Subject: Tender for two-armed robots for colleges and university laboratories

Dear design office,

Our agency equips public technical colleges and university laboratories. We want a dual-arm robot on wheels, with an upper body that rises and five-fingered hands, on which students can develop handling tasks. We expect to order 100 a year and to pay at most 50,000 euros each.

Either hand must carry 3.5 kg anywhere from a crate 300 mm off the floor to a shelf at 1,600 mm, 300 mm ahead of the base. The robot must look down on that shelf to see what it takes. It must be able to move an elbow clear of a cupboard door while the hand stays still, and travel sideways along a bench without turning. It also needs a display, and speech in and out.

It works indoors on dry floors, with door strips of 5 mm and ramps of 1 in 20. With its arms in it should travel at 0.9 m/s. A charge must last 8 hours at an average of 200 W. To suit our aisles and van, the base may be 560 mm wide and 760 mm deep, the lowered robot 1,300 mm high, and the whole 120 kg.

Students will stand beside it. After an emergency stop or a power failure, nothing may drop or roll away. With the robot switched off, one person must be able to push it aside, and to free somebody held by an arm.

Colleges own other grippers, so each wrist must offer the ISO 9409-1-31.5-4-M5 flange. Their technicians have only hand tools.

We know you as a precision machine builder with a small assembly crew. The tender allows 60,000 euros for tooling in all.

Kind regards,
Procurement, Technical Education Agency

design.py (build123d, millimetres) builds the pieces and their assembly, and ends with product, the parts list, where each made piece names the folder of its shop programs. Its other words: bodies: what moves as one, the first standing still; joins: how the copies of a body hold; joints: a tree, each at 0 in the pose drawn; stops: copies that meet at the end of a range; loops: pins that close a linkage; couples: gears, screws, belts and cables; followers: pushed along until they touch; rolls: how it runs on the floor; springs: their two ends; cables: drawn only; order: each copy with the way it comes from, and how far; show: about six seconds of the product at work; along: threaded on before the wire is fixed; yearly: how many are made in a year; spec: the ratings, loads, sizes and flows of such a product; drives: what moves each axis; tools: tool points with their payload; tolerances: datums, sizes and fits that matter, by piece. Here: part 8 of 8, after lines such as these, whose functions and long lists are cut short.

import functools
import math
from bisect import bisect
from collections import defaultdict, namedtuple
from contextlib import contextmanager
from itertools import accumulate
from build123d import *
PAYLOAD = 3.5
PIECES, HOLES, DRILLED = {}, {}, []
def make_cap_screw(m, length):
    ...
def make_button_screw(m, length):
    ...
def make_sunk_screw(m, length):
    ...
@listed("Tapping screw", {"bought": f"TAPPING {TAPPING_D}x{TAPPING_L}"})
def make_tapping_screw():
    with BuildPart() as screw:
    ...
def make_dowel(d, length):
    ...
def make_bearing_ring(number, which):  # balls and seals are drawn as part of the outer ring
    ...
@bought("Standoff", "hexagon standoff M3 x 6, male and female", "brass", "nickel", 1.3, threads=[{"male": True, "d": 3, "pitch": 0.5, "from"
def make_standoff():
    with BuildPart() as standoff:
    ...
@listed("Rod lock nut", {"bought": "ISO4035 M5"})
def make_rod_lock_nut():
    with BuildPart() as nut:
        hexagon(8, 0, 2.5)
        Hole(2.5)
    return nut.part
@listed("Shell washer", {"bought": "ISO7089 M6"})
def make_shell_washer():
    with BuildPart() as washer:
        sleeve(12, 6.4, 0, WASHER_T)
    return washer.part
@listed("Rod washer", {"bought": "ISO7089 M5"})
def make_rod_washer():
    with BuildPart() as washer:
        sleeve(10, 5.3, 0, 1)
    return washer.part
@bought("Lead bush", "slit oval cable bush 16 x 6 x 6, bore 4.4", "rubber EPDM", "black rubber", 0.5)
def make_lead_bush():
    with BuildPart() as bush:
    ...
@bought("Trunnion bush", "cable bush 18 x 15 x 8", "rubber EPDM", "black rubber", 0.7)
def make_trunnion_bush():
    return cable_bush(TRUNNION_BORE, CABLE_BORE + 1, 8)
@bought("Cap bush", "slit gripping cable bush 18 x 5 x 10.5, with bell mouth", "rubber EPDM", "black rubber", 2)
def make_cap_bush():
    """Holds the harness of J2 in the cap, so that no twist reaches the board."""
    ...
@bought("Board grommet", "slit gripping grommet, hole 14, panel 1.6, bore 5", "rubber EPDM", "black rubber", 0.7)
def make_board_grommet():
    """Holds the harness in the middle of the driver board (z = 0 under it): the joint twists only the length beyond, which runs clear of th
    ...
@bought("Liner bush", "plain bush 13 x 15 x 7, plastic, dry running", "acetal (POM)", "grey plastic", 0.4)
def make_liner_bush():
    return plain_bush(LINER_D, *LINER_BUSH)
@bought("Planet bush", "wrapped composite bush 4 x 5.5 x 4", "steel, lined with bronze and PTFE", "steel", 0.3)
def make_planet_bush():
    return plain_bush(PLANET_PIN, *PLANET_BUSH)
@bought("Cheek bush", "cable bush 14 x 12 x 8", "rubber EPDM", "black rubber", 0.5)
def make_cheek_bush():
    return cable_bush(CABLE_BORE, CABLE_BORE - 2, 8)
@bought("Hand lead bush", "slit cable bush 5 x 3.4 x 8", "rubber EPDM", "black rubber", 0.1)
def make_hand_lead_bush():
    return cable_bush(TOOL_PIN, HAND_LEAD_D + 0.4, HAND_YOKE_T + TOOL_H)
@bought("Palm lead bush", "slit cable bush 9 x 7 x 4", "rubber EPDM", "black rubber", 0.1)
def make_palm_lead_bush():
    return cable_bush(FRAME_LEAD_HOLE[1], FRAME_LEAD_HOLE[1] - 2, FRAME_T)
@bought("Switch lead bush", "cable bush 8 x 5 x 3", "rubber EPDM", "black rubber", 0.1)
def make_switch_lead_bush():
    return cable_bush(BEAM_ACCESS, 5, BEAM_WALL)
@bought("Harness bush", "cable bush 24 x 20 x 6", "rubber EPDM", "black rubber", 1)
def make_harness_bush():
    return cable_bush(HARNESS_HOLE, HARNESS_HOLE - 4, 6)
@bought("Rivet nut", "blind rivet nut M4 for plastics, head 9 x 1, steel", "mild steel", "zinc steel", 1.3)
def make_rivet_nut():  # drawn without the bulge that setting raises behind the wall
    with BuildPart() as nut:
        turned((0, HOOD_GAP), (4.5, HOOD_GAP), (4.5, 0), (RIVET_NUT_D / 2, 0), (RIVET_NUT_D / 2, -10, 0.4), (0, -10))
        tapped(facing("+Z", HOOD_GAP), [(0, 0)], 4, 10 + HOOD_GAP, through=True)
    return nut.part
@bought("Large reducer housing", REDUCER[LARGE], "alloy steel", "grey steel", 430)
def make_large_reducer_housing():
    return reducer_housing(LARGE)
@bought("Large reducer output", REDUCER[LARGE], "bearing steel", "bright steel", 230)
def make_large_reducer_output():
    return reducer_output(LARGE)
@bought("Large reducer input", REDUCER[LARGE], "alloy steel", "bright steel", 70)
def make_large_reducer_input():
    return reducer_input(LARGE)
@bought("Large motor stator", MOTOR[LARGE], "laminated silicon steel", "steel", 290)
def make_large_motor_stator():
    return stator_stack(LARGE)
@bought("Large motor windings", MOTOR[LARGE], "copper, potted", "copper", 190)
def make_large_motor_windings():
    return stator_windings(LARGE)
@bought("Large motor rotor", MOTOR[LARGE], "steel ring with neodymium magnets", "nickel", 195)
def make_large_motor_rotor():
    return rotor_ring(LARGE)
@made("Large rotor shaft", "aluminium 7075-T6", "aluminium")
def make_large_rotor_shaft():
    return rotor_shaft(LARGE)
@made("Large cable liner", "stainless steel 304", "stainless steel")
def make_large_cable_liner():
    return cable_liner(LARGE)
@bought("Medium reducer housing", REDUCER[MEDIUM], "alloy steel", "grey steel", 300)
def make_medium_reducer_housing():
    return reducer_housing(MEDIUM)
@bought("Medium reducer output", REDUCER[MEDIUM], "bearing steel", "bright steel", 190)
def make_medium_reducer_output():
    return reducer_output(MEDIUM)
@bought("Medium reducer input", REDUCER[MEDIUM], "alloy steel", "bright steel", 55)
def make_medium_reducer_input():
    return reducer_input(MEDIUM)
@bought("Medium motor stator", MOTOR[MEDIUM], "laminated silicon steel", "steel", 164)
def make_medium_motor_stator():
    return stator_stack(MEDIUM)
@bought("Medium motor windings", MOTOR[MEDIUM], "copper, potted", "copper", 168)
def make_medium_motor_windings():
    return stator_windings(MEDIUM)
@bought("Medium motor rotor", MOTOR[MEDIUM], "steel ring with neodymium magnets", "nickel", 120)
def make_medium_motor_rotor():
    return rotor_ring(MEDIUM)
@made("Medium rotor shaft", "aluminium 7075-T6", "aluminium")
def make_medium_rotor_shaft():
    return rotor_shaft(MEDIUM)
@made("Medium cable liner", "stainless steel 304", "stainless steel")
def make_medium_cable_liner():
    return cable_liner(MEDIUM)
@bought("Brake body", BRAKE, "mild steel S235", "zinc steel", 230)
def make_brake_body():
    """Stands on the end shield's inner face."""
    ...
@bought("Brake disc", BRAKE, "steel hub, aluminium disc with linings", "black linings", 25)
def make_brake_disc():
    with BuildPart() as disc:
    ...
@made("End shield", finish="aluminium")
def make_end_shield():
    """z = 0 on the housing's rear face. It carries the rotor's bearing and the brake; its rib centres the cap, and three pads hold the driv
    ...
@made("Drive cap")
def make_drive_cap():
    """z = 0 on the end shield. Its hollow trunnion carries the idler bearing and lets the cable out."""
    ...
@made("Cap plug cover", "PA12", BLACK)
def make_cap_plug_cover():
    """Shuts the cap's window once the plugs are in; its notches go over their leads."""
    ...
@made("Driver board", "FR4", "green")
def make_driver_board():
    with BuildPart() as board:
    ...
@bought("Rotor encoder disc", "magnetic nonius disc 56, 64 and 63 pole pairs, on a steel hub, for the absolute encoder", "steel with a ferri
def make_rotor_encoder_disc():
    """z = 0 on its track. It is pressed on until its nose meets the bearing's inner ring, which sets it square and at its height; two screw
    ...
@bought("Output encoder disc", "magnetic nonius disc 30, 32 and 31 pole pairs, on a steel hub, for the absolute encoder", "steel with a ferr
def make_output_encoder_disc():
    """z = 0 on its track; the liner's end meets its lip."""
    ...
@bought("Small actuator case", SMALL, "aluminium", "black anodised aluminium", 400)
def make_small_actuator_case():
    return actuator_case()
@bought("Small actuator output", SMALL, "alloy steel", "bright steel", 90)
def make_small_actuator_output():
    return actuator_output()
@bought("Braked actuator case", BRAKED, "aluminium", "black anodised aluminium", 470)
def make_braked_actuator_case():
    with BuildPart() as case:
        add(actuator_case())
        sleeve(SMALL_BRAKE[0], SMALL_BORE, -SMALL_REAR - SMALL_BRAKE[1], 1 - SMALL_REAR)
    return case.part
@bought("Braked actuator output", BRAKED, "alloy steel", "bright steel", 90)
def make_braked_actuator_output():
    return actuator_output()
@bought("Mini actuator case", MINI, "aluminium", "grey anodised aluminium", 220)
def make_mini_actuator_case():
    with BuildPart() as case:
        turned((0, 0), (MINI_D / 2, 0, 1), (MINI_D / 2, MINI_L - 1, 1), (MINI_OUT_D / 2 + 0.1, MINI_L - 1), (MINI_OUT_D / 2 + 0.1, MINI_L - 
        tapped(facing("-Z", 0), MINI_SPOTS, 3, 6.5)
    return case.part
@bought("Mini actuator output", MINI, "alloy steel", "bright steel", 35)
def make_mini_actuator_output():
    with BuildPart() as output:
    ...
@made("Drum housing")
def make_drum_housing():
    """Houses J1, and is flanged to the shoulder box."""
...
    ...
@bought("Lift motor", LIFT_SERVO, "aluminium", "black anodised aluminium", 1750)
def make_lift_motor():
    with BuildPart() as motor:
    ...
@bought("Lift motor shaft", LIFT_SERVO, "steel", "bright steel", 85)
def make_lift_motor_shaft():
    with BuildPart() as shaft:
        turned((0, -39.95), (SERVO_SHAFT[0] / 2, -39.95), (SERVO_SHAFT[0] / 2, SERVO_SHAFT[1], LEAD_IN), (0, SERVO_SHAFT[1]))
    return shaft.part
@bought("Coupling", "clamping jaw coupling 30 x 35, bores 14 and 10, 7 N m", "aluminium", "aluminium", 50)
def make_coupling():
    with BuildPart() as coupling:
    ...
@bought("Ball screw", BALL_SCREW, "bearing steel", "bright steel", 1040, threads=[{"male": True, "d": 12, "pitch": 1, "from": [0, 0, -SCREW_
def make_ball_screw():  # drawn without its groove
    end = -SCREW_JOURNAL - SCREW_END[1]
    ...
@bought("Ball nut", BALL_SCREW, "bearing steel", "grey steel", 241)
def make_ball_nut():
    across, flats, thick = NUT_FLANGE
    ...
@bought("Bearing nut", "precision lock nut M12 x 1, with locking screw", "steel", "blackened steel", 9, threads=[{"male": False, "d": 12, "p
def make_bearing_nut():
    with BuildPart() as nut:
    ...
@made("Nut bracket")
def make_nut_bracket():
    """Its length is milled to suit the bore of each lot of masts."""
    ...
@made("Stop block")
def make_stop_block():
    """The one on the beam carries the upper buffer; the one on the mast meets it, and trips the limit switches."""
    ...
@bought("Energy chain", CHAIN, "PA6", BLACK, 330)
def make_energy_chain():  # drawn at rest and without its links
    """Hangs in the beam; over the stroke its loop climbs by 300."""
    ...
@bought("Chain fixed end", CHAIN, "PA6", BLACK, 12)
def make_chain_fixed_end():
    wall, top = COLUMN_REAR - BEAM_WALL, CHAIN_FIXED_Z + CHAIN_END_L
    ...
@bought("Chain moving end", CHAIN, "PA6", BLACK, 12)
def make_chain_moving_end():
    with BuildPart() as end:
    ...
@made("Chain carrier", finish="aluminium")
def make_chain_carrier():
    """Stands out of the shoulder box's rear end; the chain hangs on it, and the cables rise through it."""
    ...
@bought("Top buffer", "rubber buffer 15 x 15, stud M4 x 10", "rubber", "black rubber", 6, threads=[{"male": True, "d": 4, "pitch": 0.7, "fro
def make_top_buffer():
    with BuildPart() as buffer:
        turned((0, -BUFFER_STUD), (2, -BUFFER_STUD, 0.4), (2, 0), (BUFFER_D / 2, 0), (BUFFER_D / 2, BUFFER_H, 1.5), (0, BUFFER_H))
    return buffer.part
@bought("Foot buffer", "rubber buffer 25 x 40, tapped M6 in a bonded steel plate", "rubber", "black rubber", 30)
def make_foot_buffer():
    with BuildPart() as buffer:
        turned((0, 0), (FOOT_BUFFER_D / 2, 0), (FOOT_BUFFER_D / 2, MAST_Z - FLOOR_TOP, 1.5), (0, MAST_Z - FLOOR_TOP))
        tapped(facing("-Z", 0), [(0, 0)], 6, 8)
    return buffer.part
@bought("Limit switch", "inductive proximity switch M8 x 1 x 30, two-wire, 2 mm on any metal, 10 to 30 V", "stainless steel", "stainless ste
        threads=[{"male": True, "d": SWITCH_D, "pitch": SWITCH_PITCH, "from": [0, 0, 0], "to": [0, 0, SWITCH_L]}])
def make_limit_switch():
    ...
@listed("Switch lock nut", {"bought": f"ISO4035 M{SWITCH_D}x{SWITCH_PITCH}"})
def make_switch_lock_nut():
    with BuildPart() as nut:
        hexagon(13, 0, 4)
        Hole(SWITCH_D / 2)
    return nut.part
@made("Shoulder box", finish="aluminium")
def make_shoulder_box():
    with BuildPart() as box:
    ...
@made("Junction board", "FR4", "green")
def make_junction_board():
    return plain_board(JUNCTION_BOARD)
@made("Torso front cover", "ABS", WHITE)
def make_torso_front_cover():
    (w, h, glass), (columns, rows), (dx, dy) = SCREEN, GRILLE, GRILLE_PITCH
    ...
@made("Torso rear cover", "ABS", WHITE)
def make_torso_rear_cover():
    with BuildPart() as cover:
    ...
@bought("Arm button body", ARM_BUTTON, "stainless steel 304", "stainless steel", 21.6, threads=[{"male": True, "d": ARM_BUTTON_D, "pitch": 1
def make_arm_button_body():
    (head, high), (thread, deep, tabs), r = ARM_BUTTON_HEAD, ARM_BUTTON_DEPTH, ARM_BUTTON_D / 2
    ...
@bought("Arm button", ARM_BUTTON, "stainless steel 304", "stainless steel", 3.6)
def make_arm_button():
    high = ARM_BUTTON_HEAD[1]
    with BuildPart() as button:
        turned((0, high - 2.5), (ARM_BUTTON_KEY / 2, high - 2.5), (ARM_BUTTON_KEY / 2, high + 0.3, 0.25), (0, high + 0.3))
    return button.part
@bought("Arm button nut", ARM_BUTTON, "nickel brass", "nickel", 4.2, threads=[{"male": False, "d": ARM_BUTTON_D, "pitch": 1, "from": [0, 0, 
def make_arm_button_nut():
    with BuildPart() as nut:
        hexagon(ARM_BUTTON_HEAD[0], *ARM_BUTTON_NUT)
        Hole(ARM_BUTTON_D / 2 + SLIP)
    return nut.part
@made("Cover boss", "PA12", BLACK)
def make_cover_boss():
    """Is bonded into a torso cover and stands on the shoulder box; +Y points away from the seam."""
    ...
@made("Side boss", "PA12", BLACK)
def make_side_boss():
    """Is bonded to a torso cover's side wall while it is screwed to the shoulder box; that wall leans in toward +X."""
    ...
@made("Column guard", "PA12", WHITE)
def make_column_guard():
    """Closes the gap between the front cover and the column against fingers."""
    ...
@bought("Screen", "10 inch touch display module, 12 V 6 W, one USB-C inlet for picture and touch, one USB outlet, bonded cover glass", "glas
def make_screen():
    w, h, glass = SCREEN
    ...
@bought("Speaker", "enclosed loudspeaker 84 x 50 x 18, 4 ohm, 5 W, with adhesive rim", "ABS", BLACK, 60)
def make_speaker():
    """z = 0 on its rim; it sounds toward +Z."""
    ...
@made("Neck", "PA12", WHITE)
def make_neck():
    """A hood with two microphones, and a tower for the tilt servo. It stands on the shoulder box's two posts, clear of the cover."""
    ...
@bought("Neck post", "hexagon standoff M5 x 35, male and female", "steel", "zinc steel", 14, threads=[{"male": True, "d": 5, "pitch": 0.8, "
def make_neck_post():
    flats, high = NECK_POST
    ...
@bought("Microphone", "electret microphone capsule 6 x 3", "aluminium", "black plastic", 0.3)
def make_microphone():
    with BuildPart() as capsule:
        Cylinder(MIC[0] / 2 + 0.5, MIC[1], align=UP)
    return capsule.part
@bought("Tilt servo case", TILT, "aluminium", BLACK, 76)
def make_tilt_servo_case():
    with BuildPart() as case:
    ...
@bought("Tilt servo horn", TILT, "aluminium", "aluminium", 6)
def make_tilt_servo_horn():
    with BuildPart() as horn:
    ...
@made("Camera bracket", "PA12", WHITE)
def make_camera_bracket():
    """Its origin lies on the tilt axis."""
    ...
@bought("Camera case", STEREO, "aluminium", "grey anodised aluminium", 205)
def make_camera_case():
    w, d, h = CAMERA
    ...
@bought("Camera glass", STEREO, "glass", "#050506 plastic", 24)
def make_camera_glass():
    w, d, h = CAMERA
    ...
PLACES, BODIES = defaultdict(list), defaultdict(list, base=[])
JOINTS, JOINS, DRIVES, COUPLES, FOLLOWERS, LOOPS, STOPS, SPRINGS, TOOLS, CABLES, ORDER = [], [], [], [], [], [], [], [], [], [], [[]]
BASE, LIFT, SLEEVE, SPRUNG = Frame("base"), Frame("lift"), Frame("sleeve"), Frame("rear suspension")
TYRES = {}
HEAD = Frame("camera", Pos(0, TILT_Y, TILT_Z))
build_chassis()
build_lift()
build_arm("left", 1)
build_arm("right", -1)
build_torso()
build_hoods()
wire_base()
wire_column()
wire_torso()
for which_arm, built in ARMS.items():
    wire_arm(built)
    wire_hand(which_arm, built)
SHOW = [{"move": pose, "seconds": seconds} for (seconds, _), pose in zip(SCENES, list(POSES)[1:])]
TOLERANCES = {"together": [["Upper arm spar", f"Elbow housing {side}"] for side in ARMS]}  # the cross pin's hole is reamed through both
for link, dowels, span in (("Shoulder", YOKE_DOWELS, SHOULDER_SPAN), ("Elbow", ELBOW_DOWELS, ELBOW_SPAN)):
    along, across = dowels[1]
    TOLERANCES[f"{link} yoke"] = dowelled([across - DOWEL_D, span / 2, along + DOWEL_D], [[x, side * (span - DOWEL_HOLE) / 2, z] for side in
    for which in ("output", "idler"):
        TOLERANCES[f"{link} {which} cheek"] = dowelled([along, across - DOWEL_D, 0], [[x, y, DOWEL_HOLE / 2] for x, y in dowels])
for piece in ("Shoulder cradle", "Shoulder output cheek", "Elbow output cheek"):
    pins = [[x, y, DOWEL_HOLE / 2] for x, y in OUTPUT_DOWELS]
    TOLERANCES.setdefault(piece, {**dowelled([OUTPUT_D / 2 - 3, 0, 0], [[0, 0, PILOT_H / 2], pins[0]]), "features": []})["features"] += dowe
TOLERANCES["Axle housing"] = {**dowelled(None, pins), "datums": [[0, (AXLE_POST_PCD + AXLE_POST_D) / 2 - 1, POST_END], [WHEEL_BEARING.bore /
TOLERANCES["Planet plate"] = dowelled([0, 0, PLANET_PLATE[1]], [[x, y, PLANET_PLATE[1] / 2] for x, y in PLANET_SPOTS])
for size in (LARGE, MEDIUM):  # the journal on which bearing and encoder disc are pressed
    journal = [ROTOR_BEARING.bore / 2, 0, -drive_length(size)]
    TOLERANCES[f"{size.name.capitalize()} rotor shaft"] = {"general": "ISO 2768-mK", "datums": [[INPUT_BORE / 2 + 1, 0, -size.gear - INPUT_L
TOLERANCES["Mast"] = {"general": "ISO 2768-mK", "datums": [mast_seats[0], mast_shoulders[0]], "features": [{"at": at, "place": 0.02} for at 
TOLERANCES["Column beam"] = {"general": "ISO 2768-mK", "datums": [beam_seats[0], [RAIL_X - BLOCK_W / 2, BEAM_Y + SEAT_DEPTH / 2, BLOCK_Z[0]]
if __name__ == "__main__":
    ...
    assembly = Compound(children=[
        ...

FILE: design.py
        *[at * make_bearing_ring("6803", "outer") for at in PLACES["Bearing 6803 outer ring"]],  # Bearing 6803 outer ring
        *[at * make_bearing_ring("6805", "inner") for at in PLACES["Bearing 6805 inner ring"]],  # Bearing 6805 inner ring
        *[at * make_bearing_ring("6805", "outer") for at in PLACES["Bearing 6805 outer ring"]],  # Bearing 6805 outer ring
        *[at * make_bearing_ring("685", "inner") for at in PLACES["Bearing 685 inner ring"]],  # Bearing 685 inner ring
        *[at * make_bearing_ring("685", "outer") for at in PLACES["Bearing 685 outer ring"]],  # Bearing 685 outer ring
        *[at * make_bearing_ring("688", "inner") for at in PLACES["Bearing 688 inner ring"]],  # Bearing 688 inner ring
        *[at * make_bearing_ring("688", "outer") for at in PLACES["Bearing 688 outer ring"]],  # Bearing 688 outer ring
        *[at * make_button_screw(3, 5) for at in PLACES["Button screw M3x5, thread lock"]],  # Button screw M3x5, thread lock
        *[at * make_button_screw(3, 6) for at in PLACES["Button screw M3x6, thread lock"]],  # Button screw M3x6, thread lock
        *[at * make_button_screw(3, 8) for at in PLACES["Button screw M3x8, thread lock"]],  # Button screw M3x8, thread lock
        *[at * make_button_screw(3, 10) for at in PLACES["Button screw M3x10, nylon patch"]],  # Button screw M3x10, nylon patch
        *[at * make_button_screw(4, 8) for at in PLACES["Button screw M4x8, nylon patch"]],  # Button screw M4x8, nylon patch
        *[at * make_button_screw(4, 12) for at in PLACES["Button screw M4x12, nylon patch"]],  # Button screw M4x12, nylon patch
        *[at * make_button_screw(5, 8) for at in PLACES["Button screw M5x8, thread lock"]],  # Button screw M5x8, thread lock
        *[at * make_button_screw(5, 12) for at in PLACES["Button screw M5x12, thread lock"]],  # Button screw M5x12, thread lock
        *[at * make_button_screw(6, 12) for at in PLACES["Button screw M6x12, thread lock"]],  # Button screw M6x12, thread lock
        *[at * make_button_screw(6, 16) for at in PLACES["Button screw M6x16, nylon patch"]],  # Button screw M6x16, nylon patch
        *[at * make_button_screw(6, 16) for at in PLACES["Button screw M6x16, thread lock"]],  # Button screw M6x16, thread lock
        *[at * make_button_screw(8, 20) for at in PLACES["Button screw M8x20, thread lock"]],  # Button screw M8x20, thread lock
        *[at * make_cap_screw(2, 6) for at in PLACES["Cap screw M2x6, thread lock"]],  # Cap screw M2x6, thread lock
        *[at * make_cap_screw(2, 16) for at in PLACES["Cap screw M2x16, thread lock"]],  # Cap screw M2x16, thread lock
        *[at * make_cap_screw(3, 8) for at in PLACES["Cap screw M3x8, thread lock"]],  # Cap screw M3x8, thread lock
        *[at * make_cap_screw(3, 10) for at in PLACES["Cap screw M3x10, thread lock"]],  # Cap screw M3x10, thread lock
        *[at * make_cap_screw(3, 12) for at in PLACES["Cap screw M3x12, thread lock"]],  # Cap screw M3x12, thread lock
        *[at * make_cap_screw(3, 16) for at in PLACES["Cap screw M3x16, thread lock"]],  # Cap screw M3x16, thread lock
        *[at * make_cap_screw(4, 8) for at in PLACES["Cap screw M4x8, thread lock"]],  # Cap screw M4x8, thread lock
        *[at * make_cap_screw(4, 10) for at in PLACES["Cap screw M4x10, thread lock"]],  # Cap screw M4x10, thread lock
        *[at * make_cap_screw(4, 12) for at in PLACES["Cap screw M4x12, nylon patch"]],  # Cap screw M4x12, nylon patch
        *[at * make_cap_screw(4, 12) for at in PLACES["Cap screw M4x12, thread lock"]],  # Cap screw M4x12, thread lock
        *[at * make_cap_screw(4, 14) for at in PLACES["Cap screw M4x14, nylon patch"]],  # Cap screw M4x14, nylon patch
        *[at * make_cap_screw(4, 14) for at in PLACES["Cap screw M4x14, thread lock"]],  # Cap screw M4x14, thread lock
        *[at * make_cap_screw(4, 16) for at in PLACES["Cap screw M4x16, thread lock"]],  # Cap screw M4x16, thread lock
        *[at * make_cap_screw(4, 20) for at in PLACES["Cap screw M4x20, thread lock"]],  # Cap screw M4x20, thread lock
        *[at * make_cap_screw(5, 14) for at in PLACES["Cap screw M5x14, thread lock"]],  # Cap screw M5x14, thread lock
        *[at * make_cap_screw(5, 16) for at in PLACES["Cap screw M5x16, thread lock"]],  # Cap screw M5x16, thread lock
        *[at * make_cap_screw(5, 20) for at in PLACES["Cap screw M5x20, thread lock"]],  # Cap screw M5x20, thread lock
        *[at * make_cap_screw(5, 110) for at in PLACES["Cap screw M5x110, thread lock"]],  # Cap screw M5x110, thread lock
        *[at * make_cap_screw(6, 20) for at in PLACES["Cap screw M6x20, thread lock"]],  # Cap screw M6x20, thread lock
        *[at * make_cap_screw(6, 25) for at in PLACES["Cap screw M6x25, thread lock"]],  # Cap screw M6x25, thread lock
        *[at * make_sunk_screw(3, 8) for at in PLACES["Countersunk screw M3x8, thread lock"]],  # Countersunk screw M3x8, thread lock
        *[at * make_sunk_screw(3, 10) for at in PLACES["Countersunk screw M3x10, thread lock"]],  # Countersunk screw M3x10, thread lock
        *[at * make_sunk_screw(4, 8) for at in PLACES["Countersunk screw M4x8, nylon patch"]],  # Countersunk screw M4x8, nylon patch
        *[at * make_sunk_screw(4, 12) for at in PLACES["Countersunk screw M4x12, thread lock"]],  # Countersunk screw M4x12, thread lock
        *[at * make_sunk_screw(5, 16) for at in PLACES["Countersunk screw M5x16, nylon patch"]],  # Countersunk screw M5x16, nylon patch
        *[at * make_sunk_screw(6, 20) for at in PLACES["Countersunk screw M6x20, thread lock"]],  # Countersunk screw M6x20, thread lock
        *[at * make_dowel(3, 10) for at in PLACES["Dowel 3x10"]],  # Dowel 3x10
        *[at * make_dowel(3, 14) for at in PLACES["Dowel 3x14"]],  # Dowel 3x14
        *[at * make_dowel(3, 18) for at in PLACES["Dowel 3x18"]],  # Dowel 3x18
        *[at * make_dowel(3, 20) for at in PLACES["Dowel 3x20"]],  # Dowel 3x20
        *[at * make_dowel(4, 18) for at in PLACES["Dowel 4x18"]],  # Dowel 4x18
        *[at * make_dowel(4, 24) for at in PLACES["Dowel 4x24"]],  # Dowel 4x24
        *[at * make_dowel(5, 12) for at in PLACES["Dowel 5x12"]],  # Dowel 5x12
        *[at * make_dowel(6, 12) for at in PLACES["Dowel 6x12"]],  # Dowel 6x12
        *[at * make_dowel(6, 55) for at in PLACES["Dowel 6x55"]],  # Dowel 6x55
        *[at * make_dowel(8, 14) for at in PLACES["Dowel 8x14"]],  # Dowel 8x14
    ])

product = {
    "name": "Dual-arm wheeled mobile robot with a lift column and five-finger hands",
    "yearly": 100,
    "pieces": PIECES,
    "bodies": dict(BODIES),
    "joins": JOINS,
    "joints": JOINTS,
    "stops": STOPS,
    "loops": LOOPS,
    "couples": COUPLES,
    "followers": FOLLOWERS,
    "springs": SPRINGS,
    "drives": DRIVES,
    "tools": TOOLS,
    "rolls": {"along": [0, -1, 0], "wheels": [[f"{name} wheel", TYRES[name]] for name in TYRES if name != "rear"]},
    "tolerances": TOLERANCES,
    "cables": CABLES,
    "order": ORDER[0],
    "show": SHOW,
    "spec": {"grams": 90000, "volts": 48, "watts": 200, "run_hours": 8,
             "loads": [{"on": tool["on"], "newtons": round(10 * PAYLOAD), "way": [0, 0, -1], "at": tool["at"]} for tool in TOOLS]},
}
